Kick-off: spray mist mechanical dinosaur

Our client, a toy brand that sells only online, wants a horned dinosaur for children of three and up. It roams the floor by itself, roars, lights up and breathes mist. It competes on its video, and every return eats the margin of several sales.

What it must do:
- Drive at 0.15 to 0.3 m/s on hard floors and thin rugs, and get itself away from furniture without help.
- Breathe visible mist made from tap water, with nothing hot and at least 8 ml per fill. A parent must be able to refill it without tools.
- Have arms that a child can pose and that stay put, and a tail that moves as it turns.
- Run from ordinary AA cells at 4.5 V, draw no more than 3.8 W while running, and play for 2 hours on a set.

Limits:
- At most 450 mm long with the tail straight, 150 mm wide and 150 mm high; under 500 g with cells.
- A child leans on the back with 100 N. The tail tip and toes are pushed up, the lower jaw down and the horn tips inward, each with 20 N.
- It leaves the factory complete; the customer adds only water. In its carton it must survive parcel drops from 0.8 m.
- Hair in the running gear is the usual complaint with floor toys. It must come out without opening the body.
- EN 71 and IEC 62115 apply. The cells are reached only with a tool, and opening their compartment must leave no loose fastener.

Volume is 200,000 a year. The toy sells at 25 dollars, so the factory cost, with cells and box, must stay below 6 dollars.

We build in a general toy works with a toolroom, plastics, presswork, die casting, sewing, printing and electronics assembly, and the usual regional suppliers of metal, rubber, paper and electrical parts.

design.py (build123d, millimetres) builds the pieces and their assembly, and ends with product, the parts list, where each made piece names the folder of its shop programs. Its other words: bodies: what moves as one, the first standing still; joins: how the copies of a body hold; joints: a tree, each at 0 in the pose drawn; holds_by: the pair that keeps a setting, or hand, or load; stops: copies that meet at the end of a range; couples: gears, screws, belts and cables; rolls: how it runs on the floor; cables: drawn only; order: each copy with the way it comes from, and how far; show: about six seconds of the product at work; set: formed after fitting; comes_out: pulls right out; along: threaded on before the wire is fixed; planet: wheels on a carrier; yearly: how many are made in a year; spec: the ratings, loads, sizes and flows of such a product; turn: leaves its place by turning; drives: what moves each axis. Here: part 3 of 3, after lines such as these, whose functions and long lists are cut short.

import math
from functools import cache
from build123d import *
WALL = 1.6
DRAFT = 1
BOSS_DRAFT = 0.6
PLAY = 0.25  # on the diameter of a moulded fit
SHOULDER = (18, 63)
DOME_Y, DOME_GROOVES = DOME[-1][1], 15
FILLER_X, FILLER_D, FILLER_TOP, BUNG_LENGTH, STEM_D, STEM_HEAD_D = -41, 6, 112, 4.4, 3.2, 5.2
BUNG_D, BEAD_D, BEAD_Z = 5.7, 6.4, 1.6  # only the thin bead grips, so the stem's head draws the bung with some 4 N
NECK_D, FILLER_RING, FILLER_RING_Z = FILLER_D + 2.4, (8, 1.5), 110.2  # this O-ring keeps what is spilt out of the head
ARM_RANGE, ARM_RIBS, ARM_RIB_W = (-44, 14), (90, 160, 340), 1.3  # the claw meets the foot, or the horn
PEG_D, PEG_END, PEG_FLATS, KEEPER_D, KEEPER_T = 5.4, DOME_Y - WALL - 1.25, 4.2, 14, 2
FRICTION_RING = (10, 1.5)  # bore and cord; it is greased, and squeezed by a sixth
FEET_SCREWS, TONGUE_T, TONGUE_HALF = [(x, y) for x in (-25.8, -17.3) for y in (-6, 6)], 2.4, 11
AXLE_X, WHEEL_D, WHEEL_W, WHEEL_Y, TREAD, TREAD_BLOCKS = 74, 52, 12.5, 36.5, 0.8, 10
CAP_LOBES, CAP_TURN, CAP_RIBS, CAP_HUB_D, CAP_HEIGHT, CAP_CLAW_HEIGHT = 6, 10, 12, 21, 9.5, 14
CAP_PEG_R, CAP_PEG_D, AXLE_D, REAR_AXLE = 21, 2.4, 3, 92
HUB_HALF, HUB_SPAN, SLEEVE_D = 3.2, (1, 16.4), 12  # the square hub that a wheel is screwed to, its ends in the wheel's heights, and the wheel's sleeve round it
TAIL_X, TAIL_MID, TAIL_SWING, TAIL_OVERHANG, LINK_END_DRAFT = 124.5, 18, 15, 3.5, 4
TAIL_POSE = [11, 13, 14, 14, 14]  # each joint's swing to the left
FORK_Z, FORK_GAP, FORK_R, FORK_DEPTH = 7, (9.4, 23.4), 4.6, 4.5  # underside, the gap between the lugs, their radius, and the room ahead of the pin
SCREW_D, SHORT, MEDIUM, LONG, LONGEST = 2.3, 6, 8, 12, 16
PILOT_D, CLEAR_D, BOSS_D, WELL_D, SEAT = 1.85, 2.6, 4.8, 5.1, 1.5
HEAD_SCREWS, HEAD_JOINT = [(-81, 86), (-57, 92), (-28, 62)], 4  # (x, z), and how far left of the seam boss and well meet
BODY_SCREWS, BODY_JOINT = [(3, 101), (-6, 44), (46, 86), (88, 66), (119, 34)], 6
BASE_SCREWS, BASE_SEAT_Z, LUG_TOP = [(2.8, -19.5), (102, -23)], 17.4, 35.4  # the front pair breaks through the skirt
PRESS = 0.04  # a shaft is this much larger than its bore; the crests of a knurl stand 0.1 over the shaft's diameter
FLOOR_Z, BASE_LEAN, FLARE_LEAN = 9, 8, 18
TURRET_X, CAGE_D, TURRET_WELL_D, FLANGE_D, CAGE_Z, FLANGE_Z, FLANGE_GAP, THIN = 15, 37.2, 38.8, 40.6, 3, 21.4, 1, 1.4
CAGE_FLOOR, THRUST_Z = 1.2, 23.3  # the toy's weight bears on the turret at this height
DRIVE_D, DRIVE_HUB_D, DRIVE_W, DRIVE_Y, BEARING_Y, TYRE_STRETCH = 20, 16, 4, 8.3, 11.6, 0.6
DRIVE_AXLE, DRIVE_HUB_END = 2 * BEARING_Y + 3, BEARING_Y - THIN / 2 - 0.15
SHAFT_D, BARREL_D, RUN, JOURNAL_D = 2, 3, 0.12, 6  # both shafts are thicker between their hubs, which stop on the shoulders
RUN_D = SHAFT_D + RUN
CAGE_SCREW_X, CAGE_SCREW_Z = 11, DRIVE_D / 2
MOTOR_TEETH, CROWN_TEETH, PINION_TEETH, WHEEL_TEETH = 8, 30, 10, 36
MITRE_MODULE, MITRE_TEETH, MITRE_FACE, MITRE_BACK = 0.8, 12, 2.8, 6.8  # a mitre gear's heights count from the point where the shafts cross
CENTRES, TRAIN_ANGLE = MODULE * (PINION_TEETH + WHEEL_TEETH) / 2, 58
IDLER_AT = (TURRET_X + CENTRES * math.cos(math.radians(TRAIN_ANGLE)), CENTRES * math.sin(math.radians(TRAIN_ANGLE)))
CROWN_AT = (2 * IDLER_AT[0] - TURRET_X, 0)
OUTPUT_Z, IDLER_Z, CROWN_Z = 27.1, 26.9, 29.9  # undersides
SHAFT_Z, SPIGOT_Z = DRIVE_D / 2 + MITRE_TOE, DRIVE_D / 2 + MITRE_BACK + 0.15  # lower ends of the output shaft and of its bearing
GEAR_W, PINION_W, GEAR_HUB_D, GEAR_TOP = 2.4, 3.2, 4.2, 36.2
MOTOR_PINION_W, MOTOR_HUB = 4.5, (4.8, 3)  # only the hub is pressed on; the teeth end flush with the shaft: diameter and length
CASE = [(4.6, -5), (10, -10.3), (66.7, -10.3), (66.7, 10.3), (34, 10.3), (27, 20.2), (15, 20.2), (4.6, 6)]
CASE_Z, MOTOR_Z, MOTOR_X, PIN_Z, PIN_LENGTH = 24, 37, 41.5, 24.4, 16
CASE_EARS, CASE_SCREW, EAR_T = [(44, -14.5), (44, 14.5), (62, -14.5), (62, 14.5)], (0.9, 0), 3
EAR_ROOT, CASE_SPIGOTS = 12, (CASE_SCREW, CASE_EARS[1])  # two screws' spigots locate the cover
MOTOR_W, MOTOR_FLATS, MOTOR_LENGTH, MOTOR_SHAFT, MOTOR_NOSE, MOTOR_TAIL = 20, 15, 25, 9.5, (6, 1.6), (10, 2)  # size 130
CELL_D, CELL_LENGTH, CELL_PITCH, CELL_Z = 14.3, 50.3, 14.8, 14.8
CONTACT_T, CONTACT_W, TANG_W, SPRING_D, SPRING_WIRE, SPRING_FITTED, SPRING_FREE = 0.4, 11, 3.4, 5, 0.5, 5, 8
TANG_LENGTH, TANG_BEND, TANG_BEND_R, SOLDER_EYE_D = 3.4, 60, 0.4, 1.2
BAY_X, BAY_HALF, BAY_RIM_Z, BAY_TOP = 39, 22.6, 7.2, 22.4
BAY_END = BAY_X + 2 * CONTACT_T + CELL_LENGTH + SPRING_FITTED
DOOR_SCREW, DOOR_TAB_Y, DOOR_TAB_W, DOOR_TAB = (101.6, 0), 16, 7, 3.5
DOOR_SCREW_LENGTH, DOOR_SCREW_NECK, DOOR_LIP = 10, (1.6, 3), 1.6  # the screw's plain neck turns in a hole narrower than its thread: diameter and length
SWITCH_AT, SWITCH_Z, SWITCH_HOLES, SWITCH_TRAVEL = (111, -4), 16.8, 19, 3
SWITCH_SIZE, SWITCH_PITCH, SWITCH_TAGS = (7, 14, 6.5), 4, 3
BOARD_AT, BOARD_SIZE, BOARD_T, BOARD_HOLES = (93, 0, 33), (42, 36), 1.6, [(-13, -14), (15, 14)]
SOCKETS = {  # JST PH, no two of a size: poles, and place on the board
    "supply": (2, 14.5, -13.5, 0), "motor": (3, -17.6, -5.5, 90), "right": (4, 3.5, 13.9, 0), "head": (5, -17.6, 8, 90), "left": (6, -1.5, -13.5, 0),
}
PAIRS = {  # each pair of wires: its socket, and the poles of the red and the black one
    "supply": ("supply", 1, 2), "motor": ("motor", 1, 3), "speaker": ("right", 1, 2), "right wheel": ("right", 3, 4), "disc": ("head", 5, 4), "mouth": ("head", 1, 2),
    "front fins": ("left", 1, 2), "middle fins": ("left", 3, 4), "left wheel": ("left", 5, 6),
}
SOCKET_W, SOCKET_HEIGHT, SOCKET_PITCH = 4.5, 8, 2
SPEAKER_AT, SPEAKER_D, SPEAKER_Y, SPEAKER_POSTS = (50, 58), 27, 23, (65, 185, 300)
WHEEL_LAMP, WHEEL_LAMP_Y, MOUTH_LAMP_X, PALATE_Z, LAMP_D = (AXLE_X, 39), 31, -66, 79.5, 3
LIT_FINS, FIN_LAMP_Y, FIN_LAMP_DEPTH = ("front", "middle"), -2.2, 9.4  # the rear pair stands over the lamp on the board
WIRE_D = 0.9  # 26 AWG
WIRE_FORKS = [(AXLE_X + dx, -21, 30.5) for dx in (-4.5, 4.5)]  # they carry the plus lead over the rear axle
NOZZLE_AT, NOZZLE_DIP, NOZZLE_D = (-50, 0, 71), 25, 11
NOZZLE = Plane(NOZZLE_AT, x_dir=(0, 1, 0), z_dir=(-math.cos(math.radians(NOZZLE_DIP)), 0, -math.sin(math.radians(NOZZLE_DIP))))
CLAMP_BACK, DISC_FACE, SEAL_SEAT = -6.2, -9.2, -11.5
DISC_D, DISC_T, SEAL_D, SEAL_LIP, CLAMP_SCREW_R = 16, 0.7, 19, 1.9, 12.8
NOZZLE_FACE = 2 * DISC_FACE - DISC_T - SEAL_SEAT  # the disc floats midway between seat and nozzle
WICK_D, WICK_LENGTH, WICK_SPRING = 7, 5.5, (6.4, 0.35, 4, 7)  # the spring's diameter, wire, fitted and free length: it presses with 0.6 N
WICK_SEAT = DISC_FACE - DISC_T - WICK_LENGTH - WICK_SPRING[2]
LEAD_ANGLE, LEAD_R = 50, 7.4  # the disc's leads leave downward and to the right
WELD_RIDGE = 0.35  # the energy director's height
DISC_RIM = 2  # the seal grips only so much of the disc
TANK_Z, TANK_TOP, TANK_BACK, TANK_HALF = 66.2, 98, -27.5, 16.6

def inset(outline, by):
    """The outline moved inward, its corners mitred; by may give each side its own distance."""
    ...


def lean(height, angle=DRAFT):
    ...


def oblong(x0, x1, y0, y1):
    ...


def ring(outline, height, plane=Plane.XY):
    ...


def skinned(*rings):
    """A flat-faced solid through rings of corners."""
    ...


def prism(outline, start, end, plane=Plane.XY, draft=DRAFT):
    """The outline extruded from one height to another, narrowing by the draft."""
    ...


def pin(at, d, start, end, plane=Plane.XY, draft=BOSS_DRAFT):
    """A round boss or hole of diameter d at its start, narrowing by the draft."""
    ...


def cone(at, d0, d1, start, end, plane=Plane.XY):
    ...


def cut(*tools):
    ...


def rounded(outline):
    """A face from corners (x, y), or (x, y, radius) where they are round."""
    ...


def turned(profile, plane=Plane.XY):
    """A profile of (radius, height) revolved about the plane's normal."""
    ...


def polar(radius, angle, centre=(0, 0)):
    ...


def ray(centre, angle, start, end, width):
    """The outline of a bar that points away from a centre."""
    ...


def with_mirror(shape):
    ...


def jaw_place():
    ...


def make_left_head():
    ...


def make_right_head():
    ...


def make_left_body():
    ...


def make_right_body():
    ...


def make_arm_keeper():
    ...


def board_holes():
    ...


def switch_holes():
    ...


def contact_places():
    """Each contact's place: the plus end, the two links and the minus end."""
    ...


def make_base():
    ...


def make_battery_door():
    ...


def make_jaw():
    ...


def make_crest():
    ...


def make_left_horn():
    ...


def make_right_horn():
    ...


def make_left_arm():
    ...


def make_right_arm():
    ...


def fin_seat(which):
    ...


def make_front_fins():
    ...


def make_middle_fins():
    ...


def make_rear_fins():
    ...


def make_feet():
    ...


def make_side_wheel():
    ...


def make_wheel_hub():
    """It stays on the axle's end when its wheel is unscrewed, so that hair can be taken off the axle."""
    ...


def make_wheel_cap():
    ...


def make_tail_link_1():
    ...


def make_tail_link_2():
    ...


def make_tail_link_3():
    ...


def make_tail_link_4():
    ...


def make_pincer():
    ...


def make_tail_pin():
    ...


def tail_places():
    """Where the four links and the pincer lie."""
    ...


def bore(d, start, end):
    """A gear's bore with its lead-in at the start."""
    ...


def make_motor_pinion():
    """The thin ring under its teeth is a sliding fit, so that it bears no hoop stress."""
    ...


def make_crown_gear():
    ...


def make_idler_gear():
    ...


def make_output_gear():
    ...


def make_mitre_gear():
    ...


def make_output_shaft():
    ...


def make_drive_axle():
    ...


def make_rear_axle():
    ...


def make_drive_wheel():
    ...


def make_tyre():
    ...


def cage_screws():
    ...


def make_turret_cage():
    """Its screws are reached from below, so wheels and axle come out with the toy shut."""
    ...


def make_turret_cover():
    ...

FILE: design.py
def case_half(far, ear):
    """A half of the gearbox from the motor's axis to its floor or roof, with its ears and the motor's saddles."""
    way = math.copysign(1, far - MOTOR_Z)
    motor = Plane((MOTOR_X, 0, MOTOR_Z), z_dir=(1, 0, 0))
    with BuildPart() as half:
        with BuildSketch(Plane.XY.offset(MOTOR_Z)):
            with Locations(*CASE_EARS):
                Circle(3.2)
            for x, y in CASE_EARS:
                root = math.copysign(CASE[3][1] + 0.5, y)
                Polygon(*[(x - EAR_ROOT / 2, root), (x + EAR_ROOT / 2 - 0.6, root), (x + 2.6, y * 1.12), (x - 2.6, y * 1.12)][:: int(math.copysign(1, y))], align=None)
            with Locations((CASE_SCREW[0] + 2, CASE_SCREW[1])):
                SlotCenterToCenter(4, 6.8)
        extrude(amount=way * ear)
        add(prism(inset(CASE, -THIN), MOTOR_Z, far))
        cut(prism(CASE, MOTOR_Z, far - way * THIN))
        add(prism(oblong(MOTOR_X - 1.4, MOTOR_X - 0.2, CASE[1][1] - 0.5, CASE[3][1] + 0.5), MOTOR_Z, far - way, draft=-BOSS_DRAFT))
        cut(pin((0, 0), MOTOR_NOSE[0] + 0.15, -2, 1, motor, 0), pin((0, 0), MOTOR_TAIL[0] + 0.15, MOTOR_LENGTH - 1, MOTOR_LENGTH + 3, motor, 0))
        cut(*(pin(at, CLEAR_D, MOTOR_Z - 2, MOTOR_Z + EAR_T + 1, draft=0) for at in CASE_EARS))
    return half.part


def make_gearbox_case():
    with BuildPart() as case:
        add(case_half(CASE_Z, THIN))
        add([prism(oblong(x - 0.6, x + 0.6, -6, 6), MOTOR_Z - (MOTOR_FLATS + PLAY) / 2, CASE_Z + 1, draft=-DRAFT) for x in (MOTOR_X + 6, MOTOR_X + 19)])
        # the output shaft runs inside a spigot, and the turret turns on its outside
        add(turned([(0, SPIGOT_Z), (JOURNAL_D / 2 - 0.4, SPIGOT_Z), (JOURNAL_D / 2 - lean(THRUST_Z - SPIGOT_Z, BOSS_DRAFT), SPIGOT_Z + 0.3), (JOURNAL_D / 2, THRUST_Z + 0.05), (4.5, THRUST_Z + 0.05), (4.5, CASE_Z + 1), (3, CASE_Z + 1), (3, OUTPUT_Z - 0.1), (0, OUTPUT_Z - 0.1)], Plane((TURRET_X, 0, 0))))
        add([pin(IDLER_AT, 4.4, CASE_Z - 0.5, IDLER_Z - 0.1), pin(CROWN_AT, 4.4, CASE_Z - 0.5, CROWN_Z - 0.1)])
        add([pin(CASE_SCREW, BOSS_D + 0.2, MOTOR_Z - 1, MOTOR_Z - 11), prism(oblong(CASE_SCREW[0], CASE[0][0] - 0.3, -2.3, 2.3), MOTOR_Z - 1, MOTOR_Z - 11, draft=BOSS_DRAFT)])
        add([cone(at, 4.3, 4, MOTOR_Z - 0.2, MOTOR_Z + 1).cut(pin(at, CLEAR_D, MOTOR_Z - 1, MOTOR_Z + 2, draft=0)) for at in CASE_SPIGOTS])
        cut(bore(BARREL_D + RUN, OUTPUT_Z - 0.1, SPIGOT_Z).moved(Pos(TURRET_X, 0, 0)), pin(CASE_SCREW, PILOT_D, MOTOR_Z, MOTOR_Z - 9.8, draft=0.5))
        cut(*(bore(SHAFT_D - PRESS, top - 0.1, PIN_Z).moved(Pos(*at, 0)) for at, top in ((IDLER_AT, IDLER_Z), (CROWN_AT, CROWN_Z))))
    return case.part


def make_gearbox_cover():
    top = MOTOR_Z + (MOTOR_FLATS + PLAY) / 2 + THIN
    with BuildPart() as cover:
        add(case_half(top, EAR_T))
        for at, d in (((TURRET_X, 0), RUN_D), (IDLER_AT, SHAFT_D + 0.03), (CROWN_AT, SHAFT_D + 0.03)):
            add(pin(at, 4.6, top - 1, GEAR_TOP + 0.2))
            cut(pin(at, d, GEAR_TOP, PIN_Z + PIN_LENGTH + 0.4, draft=0), cone(at, d + 0.5, d, GEAR_TOP + 0.2, GEAR_TOP + 0.5), pin(at, 2.4, top, PIN_Z + PIN_LENGTH + 1.6))
        cut(pin(CASE_SCREW, CLEAR_D, MOTOR_Z - 1, MOTOR_Z + EAR_T + 1, draft=0), *with_mirror(prism(oblong(CASE[2][0] - 1, CASE[2][0] + 3, 6.3, 9), MOTOR_Z - 1, MOTOR_Z + 3.5, draft=3)))
        cut(*(cone(at, 4.33, 4.03, MOTOR_Z, MOTOR_Z + 1.2) for at in CASE_SPIGOTS))
    return cover.part


def contact_outline(width, tang):
    """A contact plate with its tang so far off its middle, level with the cell's axis: corners (x, y, radius)."""
    top = BAY_TOP - CELL_Z
    half = [(width / 2, -CONTACT_W / 2, 1.5), (width / 2, top, 1), (TANG_W / 2, top, 0), (TANG_W / 2, TANG_TOP, 0.6)]
    return [(side * x + tang * (x < width / 2), y, r) for side in (1, -1) for x, y, r in half[::side]]


END_CONTACT, LINK_CONTACT = (CONTACT_W, 0), (CONTACT_W + CELL_PITCH, CELL_PITCH / 2)  # width, and place of the tang
TANG_ROOT = BAY_TOP + THIN - CELL_Z - 0.2
TANG_ARC = math.radians(TANG_BEND) * (TANG_BEND_R + CONTACT_T / 2)
TANG_TOP = TANG_ROOT + TANG_ARC + TANG_LENGTH
TANG_HINGE = Axis((0, TANG_ROOT, -TANG_BEND_R), (-1, 0, 0))
SOLDER_EYE = (0, TANG_TOP - 1.5), SOLDER_EYE_D


def contact_blank(outline, hole=None):
    with BuildPart() as plate:
        with BuildSketch():
            add(rounded(outline))
            if hole:
                with Locations(hole[0]):
                    Circle(hole[1] / 2, mode=Mode.SUBTRACT)
        extrude(amount=CONTACT_T)
    return plate.part


def bent(blank):
    """A contact as it sits: its tang is bent over the bay's roof."""
    plate = blank.split(Plane.XZ.offset(-TANG_ROOT))
    tab = blank.split(Plane.XZ.offset(-TANG_ROOT - TANG_ARC), keep=Keep.BOTTOM)
    with BuildPart() as piece:
        add([plate, tab.moved(Pos(0, -TANG_ARC, 0)).rotate(TANG_HINGE, TANG_BEND)])
        revolve(plate.faces().sort_by(Axis.Y)[-1], TANG_HINGE, TANG_BEND)
    return piece.part


def make_end_contact():
    return bent(contact_blank(contact_outline(*END_CONTACT), SOLDER_EYE))


def make_link_contact():
    return bent(contact_blank(contact_outline(*LINK_CONTACT)))


def coil(d, wire, length):
    with BuildPart() as spring:
        with BuildSketch():
            Circle(d / 2)
            Circle(d / 2 - wire, mode=Mode.SUBTRACT)
        extrude(amount=length)
    return spring.part


def make_cell_spring():
    return coil(SPRING_D, SPRING_WIRE, SPRING_FITTED)


def make_wick_spring():
    return coil(*WICK_SPRING[:3])


def make_board():
    with BuildPart() as board:
        with BuildSketch():
            RectangleRounded(*BOARD_SIZE, 2)
            with Locations(*BOARD_HOLES):
                Circle(CLEAR_D / 2, mode=Mode.SUBTRACT)
        extrude(amount=BOARD_T)
    return board.part


def clamp_screws():
    return [(-CLAMP_SCREW_R, 0), (CLAMP_SCREW_R, 0)]


def make_tank():
    outline = oblong(-TANK_HALF, TANK_HALF, TANK_Z, TANK_TOP)
    with BuildPart() as tank:  # it holds 10 ml
        add(prism(outline, TANK_BACK - 25, TANK_BACK, Plane.YZ, BOSS_DRAFT))
        add(pin((FILLER_X, 0), NECK_D, FILLER_TOP, TANK_TOP - 1, draft=-BOSS_DRAFT))
        cut(prism(inset(outline, THIN), TANK_BACK - 25, TANK_BACK - THIN, Plane.YZ, BOSS_DRAFT))
        cut(pin((FILLER_X, 0), FILLER_D + 0.06, FILLER_TOP, TANK_TOP - 3), cone((FILLER_X, 0), FILLER_D + 0.6, FILLER_D - 0.1, FILLER_TOP, FILLER_TOP - 0.6))
        split(bisect_by=NOZZLE.offset(SEAL_SEAT - THIN), keep=Keep.BOTTOM)
    return tank.part


def tank_rim(by):
    """The tank's cut end on the back of its front plate, moved in from the outside of the wall."""
    back = NOZZLE.offset(SEAL_SEAT - THIN)
    corners = []
    for side, z, way in ((-1, TANK_TOP, -1), (1, TANK_TOP, -1), (1, TANK_Z, 1), (-1, TANK_Z, 1)):
        x = back.origin.X + (z - back.origin.Z) * back.y_dir.X / back.y_dir.Z
        step = by + lean(x - TANK_BACK + 25, BOSS_DRAFT)
        corners.append((side * (TANK_HALF - step), (z + way * step - back.origin.Z) / back.y_dir.Z))
    return corners


def weld_ridge():
    """The energy director: a ridge of 60 degrees all round, on the middle of the tank's wall."""
    back, path = SEAL_SEAT - THIN, tank_rim(THIN / 2)
    foot = lean(WELD_RIDGE + 0.1, 30)
    outside, inside = (skinned(ring(inset(path, side * (foot + 0.02)), back + 0.1), ring(inset(path, side * 0.02), back - WELD_RIDGE)) for side in (-1, 1))
    return outside.cut(inside)


def wick_slots():
    """They let the water into the wick's cup."""
    return [prism(ray((0, 0), angle, 2.3, WICK_D / 2 + 1.8, 2.4), SEAL_SEAT - THIN, WICK_SEAT - 2, draft=-DRAFT) for angle in (90, 270)]


def make_tank_front():
    back, cup, lip = SEAL_SEAT - THIN, WICK_D + 0.3, tank_rim(THIN + 0.1)
    with BuildPart() as front:  # the disc's seat
        add(prism(tank_rim(0), back, SEAL_SEAT))
        # a lip all round locates it in the tank for welding
        add(skinned(ring(lip, back), ring(inset(lip, [lean(1.2, NOZZLE_DIP + 3), 0.15, 0.15, 0.15]), back - 1.2)).cut(prism(inset(lip, THIN), back, back - 2, draft=-3)))
        add(weld_ridge())
        add(turned([(SEAL_D / 2 + 0.15, SEAL_SEAT - 0.5), (SEAL_D / 2 + 1.4, SEAL_SEAT - 0.5), (SEAL_D / 2 + 1.3, DISC_FACE + 1), (SEAL_D / 2 + 0.25, DISC_FACE + 1)]))
        add([pin(at, BOSS_D, SEAL_SEAT - 0.5, CLAMP_BACK) for at in clamp_screws()])
        add([pin(at, 4, back + 0.5, back - 1.7) for at in clamp_screws()])  # the pilots stay blind, so no water passes the seal by
        add([prism(ray((0, 0), angle, SEAL_D / 2 + 0.6, CLAMP_SCREW_R, 4), SEAL_SEAT - 0.5, DISC_FACE + 0.8) for angle in (0, 180)])
        # a slotted cup guides the wick and seats its spring
        add(pin((0, 0), cup + 2.5, back + 0.5, WICK_SEAT - 1.2))
        cut(pin((0, 0), cup + 0.1, SEAL_SEAT, WICK_SEAT), *wick_slots())
        cut(*(pin(at, PILOT_D, CLAMP_BACK, back - 0.4, draft=0) for at in clamp_screws()))
        cut(prism(ray((0, 0), LEAD_ANGLE, SEAL_D / 2 - 1, SEAL_D, 3.4), DISC_FACE - 0.3, CLAMP_BACK, draft=-3))  # for the disc's leads
    return front.part


def make_bung():
    hole, r = STEM_D / 2 - 0.1, BUNG_D / 2
    with BuildPart() as bung:
        add(turned([(hole, 0), (r - 0.3, 0), (r, 0.4), (r, BEAD_Z - 0.6), (BEAD_D / 2, BEAD_Z - 0.15), (BEAD_D / 2, BEAD_Z + 0.15), (r, BEAD_Z + 0.6), (r, BUNG_LENGTH), (hole, BUNG_LENGTH)]))
        cut(prism(oblong(r - 0.2, FILLER_D, -0.4, 0.4), -1, BUNG_LENGTH + 1, draft=0))  # the tank's vent
    return bung.part


def make_disc_seal():
    back, lip, r = DISC_FACE - DISC_T, DISC_D / 2 - DISC_RIM, SEAL_D / 2
    low, high = back - SEAL_LIP, DISC_FACE + SEAL_LIP
    with BuildPart() as seal:  # each lip is squeezed by a sixth
        add(turned([(lip, low), (r - 1.5, low), (r, low + 0.8), (r, high - 0.8), (r - 1.5, high), (lip, high), (lip, DISC_FACE), (DISC_D / 2, DISC_FACE), (DISC_D / 2, back), (lip, back)]))
        cut(prism(ray((0, 0), LEAD_ANGLE, lip + 0.9, SEAL_D, 3), DISC_FACE, high + 1, draft=0))
    return seal.part


def make_nozzle():
    front = CLAMP_BACK + SEAT
    with BuildPart() as nozzle:  # it clamps the disc's seal
        with BuildSketch(Plane.XY.offset(CLAMP_BACK)):
            Circle(SEAL_D / 2 + 1)
            SlotCenterToCenter(2 * CLAMP_SCREW_R, 6)
            with Locations(*clamp_screws()):
                Circle(CLEAR_D / 2, mode=Mode.SUBTRACT)
        extrude(amount=SEAT)
        lip = DISC_D / 2 - DISC_RIM
        add(turned([(lip - 0.1, NOZZLE_FACE), (DISC_D / 2 + 0.2, NOZZLE_FACE), (DISC_D / 2 + 0.3, CLAMP_BACK), (lip - 0.2, CLAMP_BACK)]))
        add(pin((0, 0), NOZZLE_D + 0.1, front, 0))
        cut(cone((0, 0), NOZZLE_D - 2.2, NOZZLE_D - 3, 0, CLAMP_BACK))
        cut(prism(oblong(-1, 1, 3, lip + 0.1), NOZZLE_FACE - 0.1, 1, draft=-DRAFT))  # a gutter, so that no water stands against the disc
    return nozzle.part


# Bought parts

def revolved(profile):
    with BuildPart() as shape:
        with BuildSketch(Plane.XZ):
            Polygon(*profile, align=None)
        revolve(axis=Axis.Z)
    return shape.part


def screw(length, neck=None):
    r = SCREW_D / 2
    under_head = [(r, -neck[1]), (neck[0] / 2, -neck[1]), (neck[0] / 2, 0)] if neck else [(r, 0)]
    with BuildPart() as shape:
        add(revolved([(0, -length), (0.25, -length), (r, 1.85 - length), *under_head, (2.2, 0), (2.2, 1.1), (1.45, 1.9), (0, 1.9)]))
        with BuildSketch(Plane.XY.offset(0.9)):
            Rectangle(2.2, 0.5)
            Rectangle(0.5, 2.2)
        extrude(amount=1, mode=Mode.SUBTRACT)
    return shape.part


def make_short_screw():
    return screw(SHORT)


def make_medium_screw():
    return screw(MEDIUM)


def make_long_screw():
    return screw(LONG)


def make_longest_screw():
    return screw(LONGEST)


def make_door_screw():
    return screw(DOOR_SCREW_LENGTH, DOOR_SCREW_NECK)


def make_gear_pin():
    return revolved([(0, 0), (0.8, 0), (SHAFT_D / 2, 0.2), (SHAFT_D / 2, PIN_LENGTH - 0.2), (0.8, PIN_LENGTH), (0, PIN_LENGTH)])


def o_ring(hole, cord):
    with BuildPart() as torus:
        Torus((hole + cord) / 2, cord / 2)
    return torus.part


def make_friction_ring():
    return o_ring(*FRICTION_RING)


def make_filler_ring():
    return o_ring(*FILLER_RING)


def make_motor():
    with BuildPart() as motor:
        with BuildSketch():
            Circle(MOTOR_W / 2)
            Rectangle(MOTOR_FLATS, MOTOR_W, mode=Mode.INTERSECT)
        extrude(amount=-MOTOR_LENGTH)
        add([pin((0, 0), MOTOR_NOSE[0], 0, MOTOR_NOSE[1], draft=0), pin((0, 0), MOTOR_TAIL[0], -MOTOR_LENGTH, -MOTOR_LENGTH - MOTOR_TAIL[1], draft=0)])
        add(with_mirror(prism(oblong(0.8, 2.6, 7.4, 7.8), -MOTOR_LENGTH, -MOTOR_LENGTH - 3.5, draft=0)))
        cut(pin((0, 0), SHAFT_D + 0.04, MOTOR_NOSE[1], -MOTOR_LENGTH - 1, draft=0), pin((0, 0), 12.4, -2.9, -20.1, draft=0))
    return motor.part


def make_armature():
    return revolved([(0, -MOTOR_LENGTH - 0.9), (SHAFT_D / 2, -MOTOR_LENGTH - 0.9), (SHAFT_D / 2, -20), (6, -20), (6, -3), (SHAFT_D / 2, -3), (SHAFT_D / 2, MOTOR_SHAFT), (0, MOTOR_SHAFT)])


def make_cell():
    r, shoulder = CELL_D / 2, CELL_LENGTH - 1.2
    return revolved([(0, 0), (r - 0.4, 0), (r, 0.5), (r, shoulder - 0.5), (r - 0.4, shoulder), (2.55, shoulder), (2.55, CELL_LENGTH), (0, CELL_LENGTH)])


def make_switch():
    with BuildPart() as switch:
        with BuildSketch():
            Rectangle(SWITCH_SIZE[0], SWITCH_HOLES + 4.6)
            with GridLocations(0, SWITCH_HOLES, 1, 2):
                Circle(CLEAR_D / 2 - 0.1, mode=Mode.SUBTRACT)
        extrude(amount=0.5)
        Box(*SWITCH_SIZE, align=(Align.CENTER, Align.CENTER, Align.MIN))
        with GridLocations(0, SWITCH_PITCH, 1, 3):
            Box(2, 0.5, SWITCH_SIZE[2] + SWITCH_TAGS, align=(Align.CENTER, Align.CENTER, Align.MIN))
        cut(prism(oblong(-1.55, 1.55, -1.5 - SWITCH_TRAVEL / 2, 1.5 + SWITCH_TRAVEL / 2), -1, 1, draft=0), prism(oblong(-2.05, 2.05, -4.6, 4.6), 0.95, 3.05, draft=0))
    return switch.part


def make_slider():
    with BuildPart() as slider:
        with Locations((0, 0, 1)):
            Box(3, 3, 11, align=(Align.CENTER, Align.CENTER, Align.MAX))
            Box(4, 6, 2, align=(Align.CENTER, Align.CENTER, Align.MIN))
    return slider.part


def socket(name):
    length = SOCKET_PITCH * SOCKETS[name][0] + 1.9
    with BuildPart() as shape:
        Box(length, SOCKET_W, SOCKET_HEIGHT - 2, align=(Align.CENTER, Align.CENTER, Align.MIN))
        Box(length, SOCKET_W - 1, SOCKET_HEIGHT, align=(Align.CENTER, Align.CENTER, Align.MIN))
    return shape.part


def make_supply_socket():
    return socket("supply")


def make_motor_socket():
    return socket("motor")


def make_right_socket():
    return socket("right")


def make_head_socket():
    return socket("head")


def make_left_socket():
    return socket("left")


def make_speaker():
    r = SPEAKER_D / 2
    return revolved([(0, -1.5), (r - 1.5, -0.5), (r - 1.5, 0), (r, 0), (r, -2.2), (r - 3, -2.6), (7.5, -4.5), (7.5, -7.5), (0, -7.5)])

def make_lamp():
    with BuildPart() as lamp:
        with BuildSketch(Plane.XZ):
            with BuildLine():
                Polyline((0, 5.16), (0, 0), (1.9, 0), (1.9, 1), (LAMP_D / 2, 1), (LAMP_D / 2, 3.66))
                RadiusArc((LAMP_D / 2, 3.66), (0, 5.16), -LAMP_D / 2)
            make_face()
        revolve(axis=Axis.Z)
        add([prism(oblong(x - 0.25, x + 0.25, -0.25, 0.25), -4, 0, draft=0) for x in (-1.25, 1.25)])
    return lamp.part


def make_mist_disc():
    """A piezo ring on a steel foil, whose middle is a mesh of 5 micrometre holes."""
    return revolved([(0, 0), (DISC_D / 2, 0), (DISC_D / 2, DISC_T), (4, DISC_T), (4, 0.15), (0, 0.15)])


def make_wick():
    with BuildPart() as wick:
        Cylinder(WICK_D / 2, WICK_LENGTH, align=(Align.CENTER, Align.CENTER, Align.MIN))
    return wick.part


def facing(at, way):
    """A place whose z points the given way."""
    return Location(Plane(at, z_dir=way))


def sideways(x, out, z):
    """Two places, left and right, whose z points outward."""
    return Pos(x, -out, z) * Rot(90, 0, 0), Pos(x, out, z) * Rot(-90, 0, 0)


def meshed(turn, way):
    """How a pinion is turned to mesh with a wheel that is turned so, and from which it lies that way."""
    return way + 180 + (180 + (way - turn) * WHEEL_TEETH) / PINION_TEETH


def socket_place(name):
    _, x, y, turn = SOCKETS[name]
    return Pos(BOARD_AT) * Pos(x, y, BOARD_T) * Rot(0, 0, turn)


def lead(finish, start, *points):
    """A wire that rises from its start and runs along points."""
    points = [Vector(p) for p in (start, *points)]
    ways = [(b - a).normalized() for a, b in zip(points, points[1:])]
    headings = [Vector(UP), *((a + b).normalized() for a, b in zip(ways, [*ways[1:], ways[-1]]))]
    return {"d": WIRE_D, "finish": finish, "through": [["frame", [round(v, 2) for v in p], [round(v, 2) for v in h]] for p, h in zip(points, headings)]}


def lamp_places():
    """The two wheel lamps, the one in the mouth and those under the fins."""
    fins = [fin_seat(which) * Pos(0, FIN_LAMP_Y, -FIN_LAMP_DEPTH) for which in LIT_FINS]
    return [*sideways(WHEEL_LAMP[0], WHEEL_LAMP_Y - 1, WHEEL_LAMP[1]), Pos(MOUTH_LAMP_X, 0, PALATE_Z + 1.65) * Rot(180, 0, 0), *fins]


def lamp_legs(k):
    return [(lamp_places()[k] * Pos(x, 0, -4)).position for x in (-1.25, 1.25)]


def solder_eye(k):
    """Where a lead is soldered to the rim of a contact's eye."""
    eye = Vector(0, SOLDER_EYE[0][1] + SOLDER_EYE_D / 2 + 0.2 - TANG_ARC, CONTACT_T) - TANG_HINGE.position
    return (contact_places()[k] * Pos(TANG_HINGE.position + eye.rotate(Axis.X, -TANG_BEND))).position


def motor_pole(side):
    return (MOTOR_PLACE * Pos(2.6, side * 7.6, -MOTOR_LENGTH - 3)).position


def switch_pole(k):
    return SWITCH_AT[0], SWITCH_AT[1] + SWITCH_PITCH * k, SWITCH_Z + SWITCH_SIZE[2] + SWITCH_TAGS


def plug(pair, wire):
    """Where a pair's red (0) or black (1) wire leaves its plug."""
    name, *poles = PAIRS[pair]
    return (socket_place(name) * Pos((poles[wire] - (SOCKETS[name][0] + 1) / 2) * SOCKET_PITCH, 0, SOCKET_HEIGHT)).position


def slack(y, turn, back):
    """A loop of spare lead over the gearbox, forward to its turn and back above."""
    return [(64, y, 52), (turn + 6, y, 52), (turn, y, 57), (turn + 6, y, 62), (back, y, 62)]


def through_neck(side):
    """The way round a loop of slack, down a drip loop, through the head's collar and along one side of the tank."""
    way = *slack(2.5, 26, 50), (56, 2.5, 67), (50, 2.5, 72), (24, 2.5, 71), (9, 2.5, 62), (-2, 2.5, 76), (-18, 3, 81), (-24.8, 5.5, 81.5), (-25.6, 14.5, 82), (-29.5, 18.8, 82)
    return [(x, side * y, z) for x, y, z in way]


def twin_lead(pair, way, apart, ends):
    """A red and a black wire side by side, from their plug to two terminals."""
    return [lead(finish, plug(pair, k), *(Vector(p) + Vector(apart) * (k - 0.5) for p in way), end) for k, (finish, end) in enumerate(zip((RED, BLACK), ends))]


def copies(name, first, last=None):
    return [f"{name}-{k}" for k in (range(first, last + 1) if last else range(1, first + 1))]


def put(way, travel, *names):
    return {"put": list(names), "from": list(way), "travel": travel}


def group(name, first, *steps):
    return {"group": name, "steps": [{"put": first}, *steps]}


def hinge(name, on, at, axis, **more):
    return {"name": name, "type": "hinge", "on": on, "moves": name, "at": list(at), "axis": list(axis), **more}


def tail_swung(angle):
    """The tail's joints, each so far to the right of straight."""
    return {name.lower(): swing + angle for name, swing in zip(TAIL, TAIL_POSE)}


def made(material, finish, *names):
    return {name: {"folder": name.lower().replace(" ", "_"), "material": material, "finish": finish} for name in names}


UP, DOWN, LEFT, RIGHT, AHEAD, ASTERN = (0, 0, 1), (0, 0, -1), (0, -1, 0), (0, 1, 0), (-1, 0, 0), (1, 0, 0)
BLUE, GREY, SILVER = "#2038e0 plastic", "#6e6b70 plastic", "#c4c2c6 plastic"
SMOKE, CYAN = "#8a6450 translucent plastic", "#40c8e8 translucent plastic"
RED, BLACK, WHITE = "red plastic", "black plastic", "white plastic"
IDLER_TURN = meshed(0, TRAIN_ANGLE)
CROWN_TURN = meshed(IDLER_TURN, -TRAIN_ANGLE)
MOTOR_TURN = (180 - CROWN_TURN * CROWN_TEETH) / MOTOR_TEETH
MOTOR_PLACE = Pos(MOTOR_X, 0, MOTOR_Z) * Rot(0, -90, 0)
TAIL = ["Tail link 1", "Tail link 2", "Tail link 3", "Tail link 4", "Pincer"]
PLUGS = [name.capitalize() + " socket" for name in SOCKETS]

if __name__ == "__main__":
    short, medium, long, longest = make_short_screw(), make_medium_screw(), make_long_screw(), make_longest_screw()
    lamp, cell, spring, tail_pin, mitre_gear = make_lamp(), make_cell(), make_cell_spring(), make_tail_pin(), make_mitre_gear()
    side_wheel, wheel_hub, wheel_cap, drive_wheel, tyre = make_side_wheel(), make_wheel_hub(), make_wheel_cap(), make_drive_wheel(), make_tyre()
    keeper, friction_ring, gear_pin = make_arm_keeper(), make_friction_ring(), make_gear_pin()
    end_contact, link_contact = make_end_contact(), make_link_contact()
    tail, contacts, nozzle = tail_places(), contact_places(), Location(NOZZLE)
    wheels = [place * Rot(0, 0, CAP_TURN) for place in sideways(AXLE_X, WHEEL_Y, WHEEL_D / 2)]
    pegs = sideways(SHOULDER[0], PEG_END - KEEPER_T, SHOULDER[1])
    spring_seats = [facing((x, k * CELL_PITCH, CELL_Z), way) for k, x, way in ((-1, BAY_END - CONTACT_T, AHEAD), (0, BAY_X + CONTACT_T, ASTERN), (1, BAY_END - CONTACT_T, AHEAD))]
    assembly = Compound(children=[
        Location() * make_base(),  # Base-1
        Location() * make_feet(),  # Feet-1
        Location() * make_left_body(),  # Left body-1
        Location() * make_right_body(),  # Right body-1
        Location() * make_left_head(),  # Left head-1
        Location() * make_right_head(),  # Right head-1
        jaw_place() * make_jaw(),  # Jaw-1
        Location() * make_left_horn(),  # Left horn-1
        Location() * make_right_horn(),  # Right horn-1
        Location() * make_crest(),  # Crest-1
        Location() * make_left_arm(),  # Left arm-1
        Location() * make_right_arm(),  # Right arm-1
        *[place * keeper for place in pegs],  # Arm keeper
        *[place * Pos(0, 0, KEEPER_T + (DOME_Y - WALL - PEG_END) / 2) * friction_ring for place in pegs],  # Friction ring
        fin_seat("front") * make_front_fins(),  # Front fins-1
        fin_seat("middle") * make_middle_fins(),  # Middle fins-1
        fin_seat("rear") * make_rear_fins(),  # Rear fins-1
        tail[0] * make_tail_link_1(),  # Tail link 1-1
        tail[1] * make_tail_link_2(),  # Tail link 2-1
        tail[2] * make_tail_link_3(),  # Tail link 3-1
        tail[3] * make_tail_link_4(),  # Tail link 4-1
        tail[4] * make_pincer(),  # Pincer-1
        *[place * Pos(0, 0, FORK_Z) * tail_pin for place in tail],  # Tail pin
        facing((AXLE_X, -REAR_AXLE / 2, WHEEL_D / 2), RIGHT) * make_rear_axle(),  # Rear axle-1
        *[place * wheel_hub for place in wheels],  # Wheel hub
        *[place * side_wheel for place in wheels],  # Side wheel
        *[place * Pos(0, 0, HUB_SPAN[1] + WALL) * medium for place in wheels],  # Wheel screw
        *[place * Pos(0, 0, WHEEL_W) * wheel_cap for place in wheels],  # Wheel cap
        Pos(TURRET_X, 0, 0) * make_turret_cage(),  # Turret cage-1
        Pos(TURRET_X, 0, 0) * make_turret_cover(),  # Turret cover-1
        facing((TURRET_X, -DRIVE_AXLE / 2, DRIVE_D / 2), RIGHT) * make_drive_axle(),  # Drive axle-1
        *[place * drive_wheel for place in sideways(TURRET_X, DRIVE_Y, DRIVE_D / 2)],  # Drive wheel
        *[place * tyre for place in sideways(TURRET_X, DRIVE_Y, DRIVE_D / 2)],  # Tyre
        Pos(TURRET_X, 0, DRIVE_D / 2) * Rot(0, 0, 90) * mitre_gear,  # Mitre gear-1
        Pos(TURRET_X, 0, DRIVE_D / 2) * Rot(-90, 0, 0) * Rot(0, 0, 180 / MITRE_TEETH) * mitre_gear,  # Mitre gear-2
        Pos(TURRET_X, 0, SHAFT_Z) * make_output_shaft(),  # Output shaft-1
        Pos(TURRET_X, 0, OUTPUT_Z) * make_output_gear(),  # Output gear-1
        Pos(*IDLER_AT, IDLER_Z) * Rot(0, 0, IDLER_TURN) * make_idler_gear(),  # Idler gear-1
        Pos(*CROWN_AT, CROWN_Z) * Rot(0, 0, CROWN_TURN) * make_crown_gear(),  # Crown gear-1
        *[Pos(*at, PIN_Z) * gear_pin for at in (IDLER_AT, CROWN_AT)],  # Gear pin
        Location() * make_gearbox_case(),  # Gearbox case-1
        Location() * make_gearbox_cover(),  # Gearbox cover-1
        MOTOR_PLACE * make_motor(),  # Motor-1
        MOTOR_PLACE * make_armature(),  # Armature-1
        MOTOR_PLACE * Pos(0, 0, MOTOR_SHAFT - MOTOR_PINION_W - MOTOR_HUB[1]) * Rot(0, 0, MOTOR_TURN) * make_motor_pinion(),  # Motor pinion-1
        *[place * end_contact for place in (contacts[0], contacts[3])],  # End contact
        *[place * link_contact for place in contacts[1:3]],  # Link contact
        *[place * spring for place in spring_seats],  # Cell spring
        *[place * Pos(0, 0, SPRING_FITTED) * cell for place in spring_seats],  # Cell
        Pos(0, 0, BAY_RIM_Z) * make_battery_door(),  # Battery door-1
        Pos(*SWITCH_AT, SWITCH_Z) * make_switch(),  # Switch-1
        Pos(*SWITCH_AT, SWITCH_Z) * Pos(0, SWITCH_TRAVEL / 2, 0) * make_slider(),  # Switch slider-1
        Pos(BOARD_AT) * make_board(),  # Board-1
        socket_place("supply") * make_supply_socket(),  # Supply socket-1
        socket_place("motor") * make_motor_socket(),  # Motor socket-1
        socket_place("right") * make_right_socket(),  # Right socket-1
        socket_place("head") * make_head_socket(),  # Head socket-1
        socket_place("left") * make_left_socket(),  # Left socket-1
        sideways(SPEAKER_AT[0], SPEAKER_Y, SPEAKER_AT[1])[1] * make_speaker(),  # Speaker-1
        *[place * lamp for place in lamp_places()],  # Lamp
        Location() * make_tank(),  # Tank-1
        nozzle * make_tank_front(),  # Tank front-1
        Pos(FILLER_X, 0, FILLER_TOP - BUNG_LENGTH) * make_bung(),  # Bung-1
        nozzle * Pos(0, 0, DISC_FACE - DISC_T - WICK_LENGTH) * make_wick(),  # Wick-1
        nozzle * Pos(0, 0, WICK_SEAT) * make_wick_spring(),  # Wick spring-1
        Pos(FILLER_X, 0, FILLER_RING_Z) * make_filler_ring(),  # Filler ring-1
        nozzle * make_disc_seal(),  # Disc seal-1
        nozzle * Pos(0, 0, DISC_FACE - DISC_T) * make_mist_disc(),  # Mist disc-1
        nozzle * make_nozzle(),  # Nozzle-1
        *[nozzle * Pos(*at, CLAMP_BACK + SEAT) * medium for at in clamp_screws()],  # Nozzle screw
        *[facing((x, SEAT - HEAD_JOINT, z), RIGHT) * medium for x, z in HEAD_SCREWS],  # Head screw
        *[facing((x, SEAT - BODY_JOINT, z), RIGHT) * medium for x, z in BODY_SCREWS],  # Body screw
        *[place * Rot(180, 0, 0) * medium for place in pegs],  # Arm screw
        *[facing((x, side * y, BASE_SEAT_Z), DOWN) * longest for x, y in BASE_SCREWS for side in (-1, 1)],  # Base screw
        *[facing((*at, FLOOR_Z), DOWN) * medium for at in FEET_SCREWS],  # Feet screw
        *[facing((TURRET_X + x, y, CAGE_SCREW_Z - SEAT), DOWN) * medium for x, y in cage_screws()],  # Turret screw
        *[Pos(*at, MOTOR_Z + EAR_T) * long for at in (*CASE_EARS, CASE_SCREW)],  # Gearbox screw
        *[Pos(*at, BOARD_AT[2] + BOARD_T) * medium for at in board_holes()],  # Board screw
        *[Pos(*at, SWITCH_Z + 0.5) * short for at in switch_holes()],  # Switch screw
        facing((*DOOR_SCREW, BAY_RIM_Z - WALL), DOWN) * make_door_screw(),  # Door screw-1
    ])

product = {
    "name": "Spray mist mechanical dinosaur",
    "yearly": 200000,
    "pieces": {
        **made("ABS", BLUE, "Left body", "Right body", "Left head", "Right head", "Jaw"),
        **made("ABS", SILVER, "Left horn", "Right horn", "Crest", "Left arm", "Right arm"),
        **made("ABS", GREY, "Base", "Feet", "Side wheel", "Wheel hub", "Battery door", "Turret cage", "Arm keeper"),
        **made("PA6", GREY, "Turret cover"),
        **made("PP", GREY, "Drive wheel"),
        **made("ABS", WHITE, "Tank", "Tank front", "Nozzle"),
        **made("PC", SMOKE, "Front fins", "Middle fins", "Rear fins", *TAIL),
        **made("PC", CYAN, "Wheel cap"),
        **made("acetal (POM)", WHITE, "Gearbox case", "Gearbox cover", "Motor pinion", "Crown gear", "Idler gear", "Output gear", "Mitre gear"),
        **made("cold-heading steel C10C", "nickel", "Rear axle", "Drive axle", "Output shaft", "Tail pin"),
        **{name: {**piece, "set": True} for name, piece in made("steel DC01", "nickel", "End contact", "Link contact").items()},
        **made("silicone", "white rubber", "Bung", "Disc seal"),
        **made("TPE", "black rubber", "Tyre"),
        **made("spring steel", "nickel", "Cell spring"),
        **made("stainless steel 304", "stainless steel", "Wick spring"),
        **made("FR4", "green plastic", "Board"),
        "Switch screw": {"bought": f"TAPPING {SCREW_D}x{SHORT}"},
        **{name + " screw": {"bought": f"TAPPING {SCREW_D}x{MEDIUM}"} for name in ("Nozzle", "Head", "Body", "Arm", "Feet", "Turret", "Board", "Wheel")},
        "Gearbox screw": {"bought": f"TAPPING {SCREW_D}x{LONG}"},
        "Base screw": {"bought": f"TAPPING {SCREW_D}x{LONGEST}"},
        "Door screw": {"bought": f"captive tapping screw {SCREW_D}x{DOOR_SCREW_LENGTH} with a plain neck", "finish": "zinc steel", "material": "steel", "grams": 0.4,
                       "threads": [{"male": True, "d": SCREW_D, "pitch": -0.9, "from": [0, 0, -DOOR_SCREW_NECK[1]], "to": [0, 0, -DOOR_SCREW_LENGTH]}]},
        "Gear pin": {"bought": f"ISO2338 {SHAFT_D}x{PIN_LENGTH}"},
        "Friction ring": {"bought": "ORING {}x{}".format(*FRICTION_RING)},
        "Filler ring": {"bought": "ORING {}x{}".format(*FILLER_RING)},
        "Cell": {"bought": "CELL AA", "grams": 23},  # alkaline
        "Lamp": {"bought": "LED 3"},
        "Motor": {"bought": "DC motor size 130, 4.5 V 0.3 A 10000 rpm", "finish": "zinc steel", "material": "steel", "grams": 12},
        "Armature": {"bought": "DC motor size 130, 4.5 V 0.3 A 10000 rpm", "finish": "copper", "material": "steel", "grams": 5},
        "Switch": {"bought": "slide switch with ears 19 mm apart, 30 V DC 3 A", "finish": "zinc steel", "material": "steel", "grams": 2},
        "Switch slider": {"bought": "slide switch with ears 19 mm apart, 30 V DC 3 A", "finish": BLACK, "material": "PA6", "grams": 0.2},
        **{name: {"bought": f"JST PH {poles}-pin socket with its plug, 2 A", "finish": WHITE, "material": "PA6", "grams": poles / 10} for name, (poles, *_) in zip(PLUGS, SOCKETS.values())},
        "Speaker": {"bought": "speaker 27 mm, 8 ohm 0.5 W", "finish": BLACK, "material": "steel", "grams": 7},
        "Mist disc": {"bought": "piezo mesh atomiser disc 16 mm, 108 kHz 1.5 W", "finish": "stainless steel", "material": "stainless steel 304", "grams": 0.7},
        "Wick": {"bought": "cotton felt wick 7 mm", "finish": "white felt", "material": "felt", "grams": 0.1},
    },
    "bodies": {
        "frame": ["Base-1"],
        "turret": ["Turret cage-1", "Turret cover-1", *copies("Turret screw", 2)],
        "drive axle": ["Drive axle-1", "Mitre gear-2", *copies("Drive wheel", 2), *copies("Tyre", 2)],
        "output shaft": ["Output shaft-1", "Output gear-1", "Mitre gear-1"],
        "idler": ["Idler gear-1"],
        "crown": ["Crown gear-1"],
        "rotor": ["Armature-1", "Motor pinion-1"],
        "side wheels": ["Rear axle-1", *copies("Wheel hub", 2), *copies("Side wheel", 2), *copies("Wheel screw", 2), *copies("Wheel cap", 2)],
        "left arm": ["Left arm-1", "Arm keeper-1", "Arm screw-1", "Friction ring-1"],
        "right arm": ["Right arm-1", "Arm keeper-2", "Arm screw-2", "Friction ring-2"],
        **{name.lower(): [name + "-1", *copies("Tail pin", len(TAIL))[k : k + 1]] for k, name in enumerate(TAIL, 1)},
        "crest": ["Crest-1", "Bung-1"],
        "switch": ["Switch slider-1"],
    },
    "joins": [
        ["Left horn-1", "Left head-1", "glue"], ["Right horn-1", "Right head-1", "glue"],
        *([f"Lamp-{k}", on + "-1", "glue"] for k, on in enumerate(("Left body", "Right body", "Left head", "Left body", "Left body"), 1)), ["Speaker-1", "Right body-1", "glue"],
        ["Tank front-1", "Tank-1", "weld"],  # ultrasonic
        ["Bung-1", "Crest-1", "snap"], ["Mist disc-1", "Disc seal-1", "snap"], *([name, "Gearbox case-1", "press"] for name in copies("Gear pin", 2)),
        ["Motor pinion-1", "Armature-1", "press"], ["Output gear-1", "Output shaft-1", "press"], ["Mitre gear-1", "Output shaft-1", "press"], ["Mitre gear-2", "Drive axle-1", "press"],
        *([f"{piece}-{k}", on.format(k), how] for k in (1, 2) for piece, on, how in (
            ("Drive wheel", "Drive axle-1", "press"), ("Tyre", "Drive wheel-{}", "snap"), ("Wheel hub", "Rear axle-1", "press"), ("Wheel cap", "Side wheel-{}", "glue"),
            ("End contact", "Base-1", "stake"), ("Link contact", "Base-1", "stake"))),  # the contacts' tangs are bent over
        ["Cell spring-1", "Link contact-1", "solder"], ["Cell spring-2", "Link contact-2", "solder"], ["Cell spring-3", "End contact-2", "solder"],
        *([name + "-1", "Board-1", "solder"] for name in PLUGS),
        *([name, fork + "-1", "press"] for name, fork in zip(copies("Tail pin", len(TAIL)), ["Base", *TAIL])),
    ],
    "joints": [
        hinge("output shaft", "frame", (TURRET_X, 0, OUTPUT_Z), UP),
        hinge("turret", "output shaft", (TURRET_X, 0, FLANGE_Z), UP),  # it turns on the gearbox case's spigot, round the shaft; its angle counts from the shaft
        hinge("drive axle", "turret", (TURRET_X, 0, DRIVE_D / 2), RIGHT),
        hinge("idler", "frame", (*IDLER_AT, IDLER_Z), UP),
        hinge("crown", "frame", (*CROWN_AT, CROWN_Z), UP),
        hinge("rotor", "frame", (MOTOR_X, 0, MOTOR_Z), ASTERN),
        hinge("side wheels", "frame", (AXLE_X, 0, WHEEL_D / 2), RIGHT),
        *(hinge(side.lower() + " arm", "frame", (SHOULDER[0], sign * DOME_Y, SHOULDER[1]), RIGHT, range=ARM_RANGE, holds_by=[f"Friction ring-{k}", side + " body-1"]) for k, side, sign in ((1, "Left", -1), (2, "Right", 1))),
        *(hinge(name.lower(), ahead.lower(), (place * Pos(0, 0, TAIL_MID)).position, UP, range=[swing - TAIL_SWING, swing + TAIL_SWING]) for name, ahead, place, swing in zip(TAIL, ["frame", *TAIL], tail_places(), TAIL_POSE)),
        {"name": "crest", "type": "turn-slide", "on": "frame", "moves": "crest", "at": [FILLER_X, 0, FILLER_TOP], "axis": UP, "range": [0, 12], "comes_out": True, "holds_by": ["Bung-1", "Tank-1"]},
        {"name": "switch", "type": "slide", "on": "frame", "moves": "switch", "at": [*SWITCH_AT, SWITCH_Z], "axis": RIGHT, "range": [-SWITCH_TRAVEL, 0], "holds_by": ["Switch slider-1", "Switch-1"]},
    ],
    "stops": [
        *({"joint": side.lower() + " arm", "at": end, "between": [side + " arm-1", other]} for side in ("Left", "Right") for end, other in zip(ARM_RANGE, ("Feet-1", side + " horn-1"))),
        *({"joint": name.lower(), "at": swing + end, "between": [name + "-1", ahead + "-1"]} for name, ahead, swing in zip(TAIL, ["Base", *TAIL], TAIL_POSE) for end in (-TAIL_SWING, TAIL_SWING)),
        *({"joint": "switch", "at": end, "between": ["Switch slider-1", "Switch-1"]} for end in (-SWITCH_TRAVEL, 0)),
    ],
    "couples": [
        {"follows": "drive axle", "drive": "turret", "ratio": 1, "between": ["Mitre gear-2", "Mitre gear-1"], "planet": True},
        {"follows": "idler", "drive": "output shaft", "ratio": -WHEEL_TEETH / PINION_TEETH, "between": ["Idler gear-1", "Output gear-1"]},
        {"follows": "crown", "drive": "idler", "ratio": -WHEEL_TEETH / PINION_TEETH, "between": ["Crown gear-1", "Idler gear-1"]},
        {"follows": "rotor", "drive": "crown", "ratio": CROWN_TEETH / MOTOR_TEETH, "between": ["Motor pinion-1", "Crown gear-1"]},
    ],
    # The motor gives 0.8 mN m, and 4 when stalled; each mesh passes 90%. The turret swivels freely and needs no centring: its two tyres, fast on one axle,
    # run straight, and the body swings in behind them like a trailer. When an obstacle stops the wheels, the shaft carries the turret round until they run free again.
    "drives": [
        {"joint": "output shaft", "by": ["Motor-1", "Armature-1"], "rated": 0.028, "peak": 0.14, "speed": 1235},
    ],
    "rolls": {"along": AHEAD, "wheels": [["drive axle", *copies("Tyre", 2)], ["side wheels", *copies("Side wheel", 2)]], "driven_by": "drive axle"},
    "order": [
        *(group(f"drive wheel {k}", [f"Drive wheel-{k}"], put(way, 10, f"Tyre-{k}")) for k, way in ((1, LEFT), (2, RIGHT))),
        group("axle", ["Drive axle-1"], put(RIGHT, 20, "Mitre gear-2"), put(LEFT, 10, "@drive wheel 1"), put(RIGHT, 10, "@drive wheel 2")),
        group("shaft", ["Output shaft-1"], put(UP, 20, "Output gear-1")),
        group("turret", ["Turret cage-1"], put(UP, 25, "@axle")),
        group("motor", ["Motor-1", "Armature-1"], put(AHEAD, 10, "Motor pinion-1")),
        group("gearbox", ["Gearbox case-1"], put(UP, 20, *copies("Gear pin", 2)), put(UP, 35, "@shaft"), put(DOWN, 15, "Turret cover-1"), put(DOWN, 10, "Mitre gear-1"),
              *(put(UP, 20, name) for name in ("Idler gear-1", "Crown gear-1", "@motor", "Gearbox cover-1", "Gearbox screw-5"))),
        *(group(f"contact {k}", [plate], put(way, 5, f"Cell spring-{k}")) for k, plate, way in ((1, "Link contact-1", AHEAD), (2, "Link contact-2", ASTERN), (3, "End contact-2", AHEAD))),
        group("board", ["Board-1"], put(UP, 10, *(name + "-1" for name in PLUGS))),
        group("disc", ["Disc seal-1"], put(NOZZLE.z_dir, 10, "Mist disc-1")),
        group("mist unit", ["Tank-1"], *(put(NOZZLE.z_dir, 20, name) for name in ("Tank front-1", "Wick spring-1", "Wick-1", "@disc", "Nozzle-1")), put(NOZZLE.z_dir, 15, *copies("Nozzle screw", 2)), put(UP, 10, "Filler ring-1")),
        group("head", ["Left head-1"], put(RIGHT, 25, "@mist unit"), put(RIGHT, 25, "Jaw-1", "Lamp-3"), put(RIGHT, 35, "Right head-1"), put(RIGHT, 45, *copies("Head screw", len(HEAD_SCREWS)))),
        group("left side", ["Left body-1"], put(RIGHT, 40, "Lamp-1", "Lamp-4", "Lamp-5"), put(LEFT, 15, "Left arm-1"), *(put(RIGHT, 45, name + "-1") for name in ("Friction ring", "Arm keeper", "Arm screw"))),
        group("right side", ["Right body-1"], put(LEFT, 45, "Lamp-2", "Speaker-1"), put(RIGHT, 15, "Right arm-1"), *(put(LEFT, 55, name + "-2") for name in ("Friction ring", "Arm keeper", "Arm screw"))),
        group("body", ["@left side"], put(RIGHT, 40, "@head"), put(RIGHT, 30, "Front fins-1", "Middle fins-1", "Rear fins-1"), put(RIGHT, 45, "@right side"), put(RIGHT, 70, *copies("Body screw", len(BODY_SCREWS))), put(LEFT, 40, "Left horn-1"), put(RIGHT, 40, "Right horn-1")),
        group("lid", ["Crest-1"], put(DOWN, 10, "Bung-1")),
        {"put": ["Base-1"]},
        *(put(DOWN, 30, name) for name in ("End contact-1", "@contact 1", "@contact 2", "@contact 3")),
        put(UP, 35, "Switch-1", "Switch slider-1"),
        put(UP, 30, *copies("Switch screw", 2)),
        put(UP, 40, "@gearbox"),
        put(UP, 20, *copies("Gearbox screw", len(CASE_EARS))),
        put(DOWN, 30, "@turret"),
        put(DOWN, 25, *copies("Turret screw", 2)),
        put(UP, 25, "Rear axle-1"),
        put(UP, 20, "@board"),
        put(UP, 20, *copies("Board screw", 2)),
        put(UP, 40, "Feet-1"),
        put(DOWN, 20, *copies("Feet screw", len(FEET_SCREWS))),
        put(UP, 30, "@body"),
        put(DOWN, 40, *copies("Base screw", 4)),
        *(put(way, 25, f"{piece}-{k}") for piece in ("Wheel hub", "Side wheel", "Wheel screw", "Wheel cap") for k, way in ((1, LEFT), (2, RIGHT))),
        *(step for k, (name, place) in enumerate(zip(TAIL, [Location(), *tail_places()]), 1) for step in (put(Plane(place).x_dir, 20, name + "-1"), put(DOWN, 25, f"Tail pin-{k}"))),
        put(DOWN, 25, *copies("Cell", 3)),
        {"put": ["Battery door-1"], "turn": {"at": [BAY_X - THIN - 1.2, 0, BAY_RIM_Z - WALL], "axis": RIGHT, "angle": 3}, "path": [[DOOR_TAB - 0.7, 0, -0.15], [0, 0, -12]]},
        put(DOWN, 15, "Door screw-1"),
        put(UP, 25, "@lid"),
    ],
    # The controller lets mist and roar take turns, each for a third of the time.
    # One rail: 4.5 V from three AA cells, 0.7 A at most in running and 1.3 A for the seconds of a stall, through the 3 A switch, the reverse guard Q3 and a 1.1 A polyfuse.
    # motor: MOSFET Q1, 0.3 A at most in running; its 0.9 A at stall trip its own polyfuse F2, which holds 0.35 A and opens from 0.7 A.
    # mist disc: MOSFET Q2, a tapped coil and a blocking capacitor, some 75 V peak to peak at 108 kHz, 0.3 A; clamped at 80 V, and stopped when it runs dry or open.
    # speaker: the voice chip's bridge, 0.15 A. Five lamps on wires and one on the board: the controller, 10 to 12 mA each.
    # Each load has a red and a black wire of 26 AWG. Those into the body have loops of slack, so that it can be held 90 mm up while its three plugs go in.
    "cables": [
        lead(RED, solder_eye(0), (37, -16.5, 30.5), (41, -20.5, 32.5), (52, -21, 31.5), *WIRE_FORKS, (87, -20, 30), (96, -15, 29.5), (106, -10, 29.5), switch_pole(-1)),
        lead(RED, plug("supply", 0), (105.5, -17.5, 47), (105, -22, 42), (106, -20, 34), (109, -13, 30.5), switch_pole(0)),
        lead(BLACK, plug("supply", 1), (107.5, -17.5, 47), (107, -22.5, 42), (108, -21, 33), (104, -10, 31), (101, 4, 30), (98.5, 11.5, 29.5), solder_eye(3)),
        lead(RED, plug("motor", 0), (76, -10.5, 47.5), (71, -13, 46), motor_pole(-1)),
        lead(BLACK, plug("motor", 1), (73.5, -1, 47), (70.5, 4.5, 45.5), motor_pole(1)),
        *twin_lead("speaker", [(90, 12.5, 51), *slack(11, 30, 60), (65, 15, 60)], (0, 1, 0), [(SPEAKER_AT[0] + 9.5, SPEAKER_Y - 3.8, SPEAKER_AT[1] + dz) for dz in (2, -2)]),
        *twin_lead("right wheel", [(95, 10, 52), (85, 7, 54), *slack(7, 34, 64), (73, 14, 58), (WHEEL_LAMP[0], 21.5, 44)], (0, 1, 0), lamp_legs(1)),
        *twin_lead("left wheel", [(92, -17, 51), *slack(-18, 34, 64), (73, -19.5, 55), (WHEEL_LAMP[0], -21.5, 44)], (0, 1, 0), lamp_legs(0)),
        *twin_lead("middle fins", [(87, -14, 51), *slack(-14, 26, 54), (66, -7, 61), (70.5, -3.5, 63)], (0, 1, 0), lamp_legs(4)),
        *twin_lead("front fins", [(83, -11, 51), *slack(-10, 12, 38), (44, -10, 68), (38, -9, 75), (22, -5, 80), (18, -3, 88)], (0, 1, 0), lamp_legs(3)),
        *twin_lead("disc", [(73, 7, 49.5), *through_neck(1), (-34, 19, 76), (-37.5, 18.5, 67), (-39, 13.5, 64.5), NOZZLE.from_local_coords((*polar(11.5, LEAD_ANGLE), DISC_FACE + 0.7))], (0.6, 0.3, 0.8), [NOZZLE.from_local_coords((*polar(LEAD_R, LEAD_ANGLE + turn), DISC_FACE + 0.5)) for turn in (-6, 6)]),
        *twin_lead("mouth", [(73, 1, 50.5), *through_neck(-1), (-43, -18.6, 86), (-52, -12, 86), (-61, -4, 86)], (0, 0.7, 0.7), lamp_legs(2)),
    ],
    "spec": {"size": [None, None, 130], "grams": 420, "volts": 4.5, "watts": 3.8, "run_hours": 2, "loads": [
        {"on": "Left body-1", "newtons": 100, "way": DOWN, "at": [42, -3, 99]},
        {"on": "Left horn-1", "newtons": 20, "way": RIGHT, "at": [9, -55, 124]},
        {"on": "Feet-1", "newtons": 20, "way": UP, "at": [-58, -43.5, 10]},
        {"on": "Jaw-1", "newtons": 20, "way": DOWN, "at": [-63, 0, 40]},
        {"on": "Pincer-1", "newtons": 20, "way": UP, "at": list((tail_places()[-1] * Pos(60, 0, 23)).position)},
    ], "flows": [
        {"of": "water", "bar": 0, "in": [FILLER_X, 0, FILLER_TOP - 1], "out": list(NOZZLE.from_local_coords((0, 0, DISC_FACE - DISC_T - WICK_LENGTH - 0.5))), "open": {"crest.slide": 12}},
        {"of": "air", "bar": 0, "in": list(NOZZLE.from_local_coords((0, 0, DISC_FACE + 0.5))), "out": list(NOZZLE.from_local_coords((0, 0, -0.5)))},
    ]},
    "show": [
        {"light": True, "seconds": 0.5},
        {"move": {"output shaft": 1080, "turret": -1080, **tail_swung(0), "left arm": 12, "right arm": 12}, "seconds": 1.5},
        {"move": {"output shaft": 1260, **tail_swung(12), "left arm": -35, "right arm": -35}, "seconds": 1.4},
        {"move": {"output shaft": 1440, **tail_swung(-10), "left arm": 0, "right arm": 0}, "seconds": 1.4},
        {"move": {"output shaft": 2520, "turret": -2160, **tail_swung(0)}, "seconds": 1.4},
    ],
}
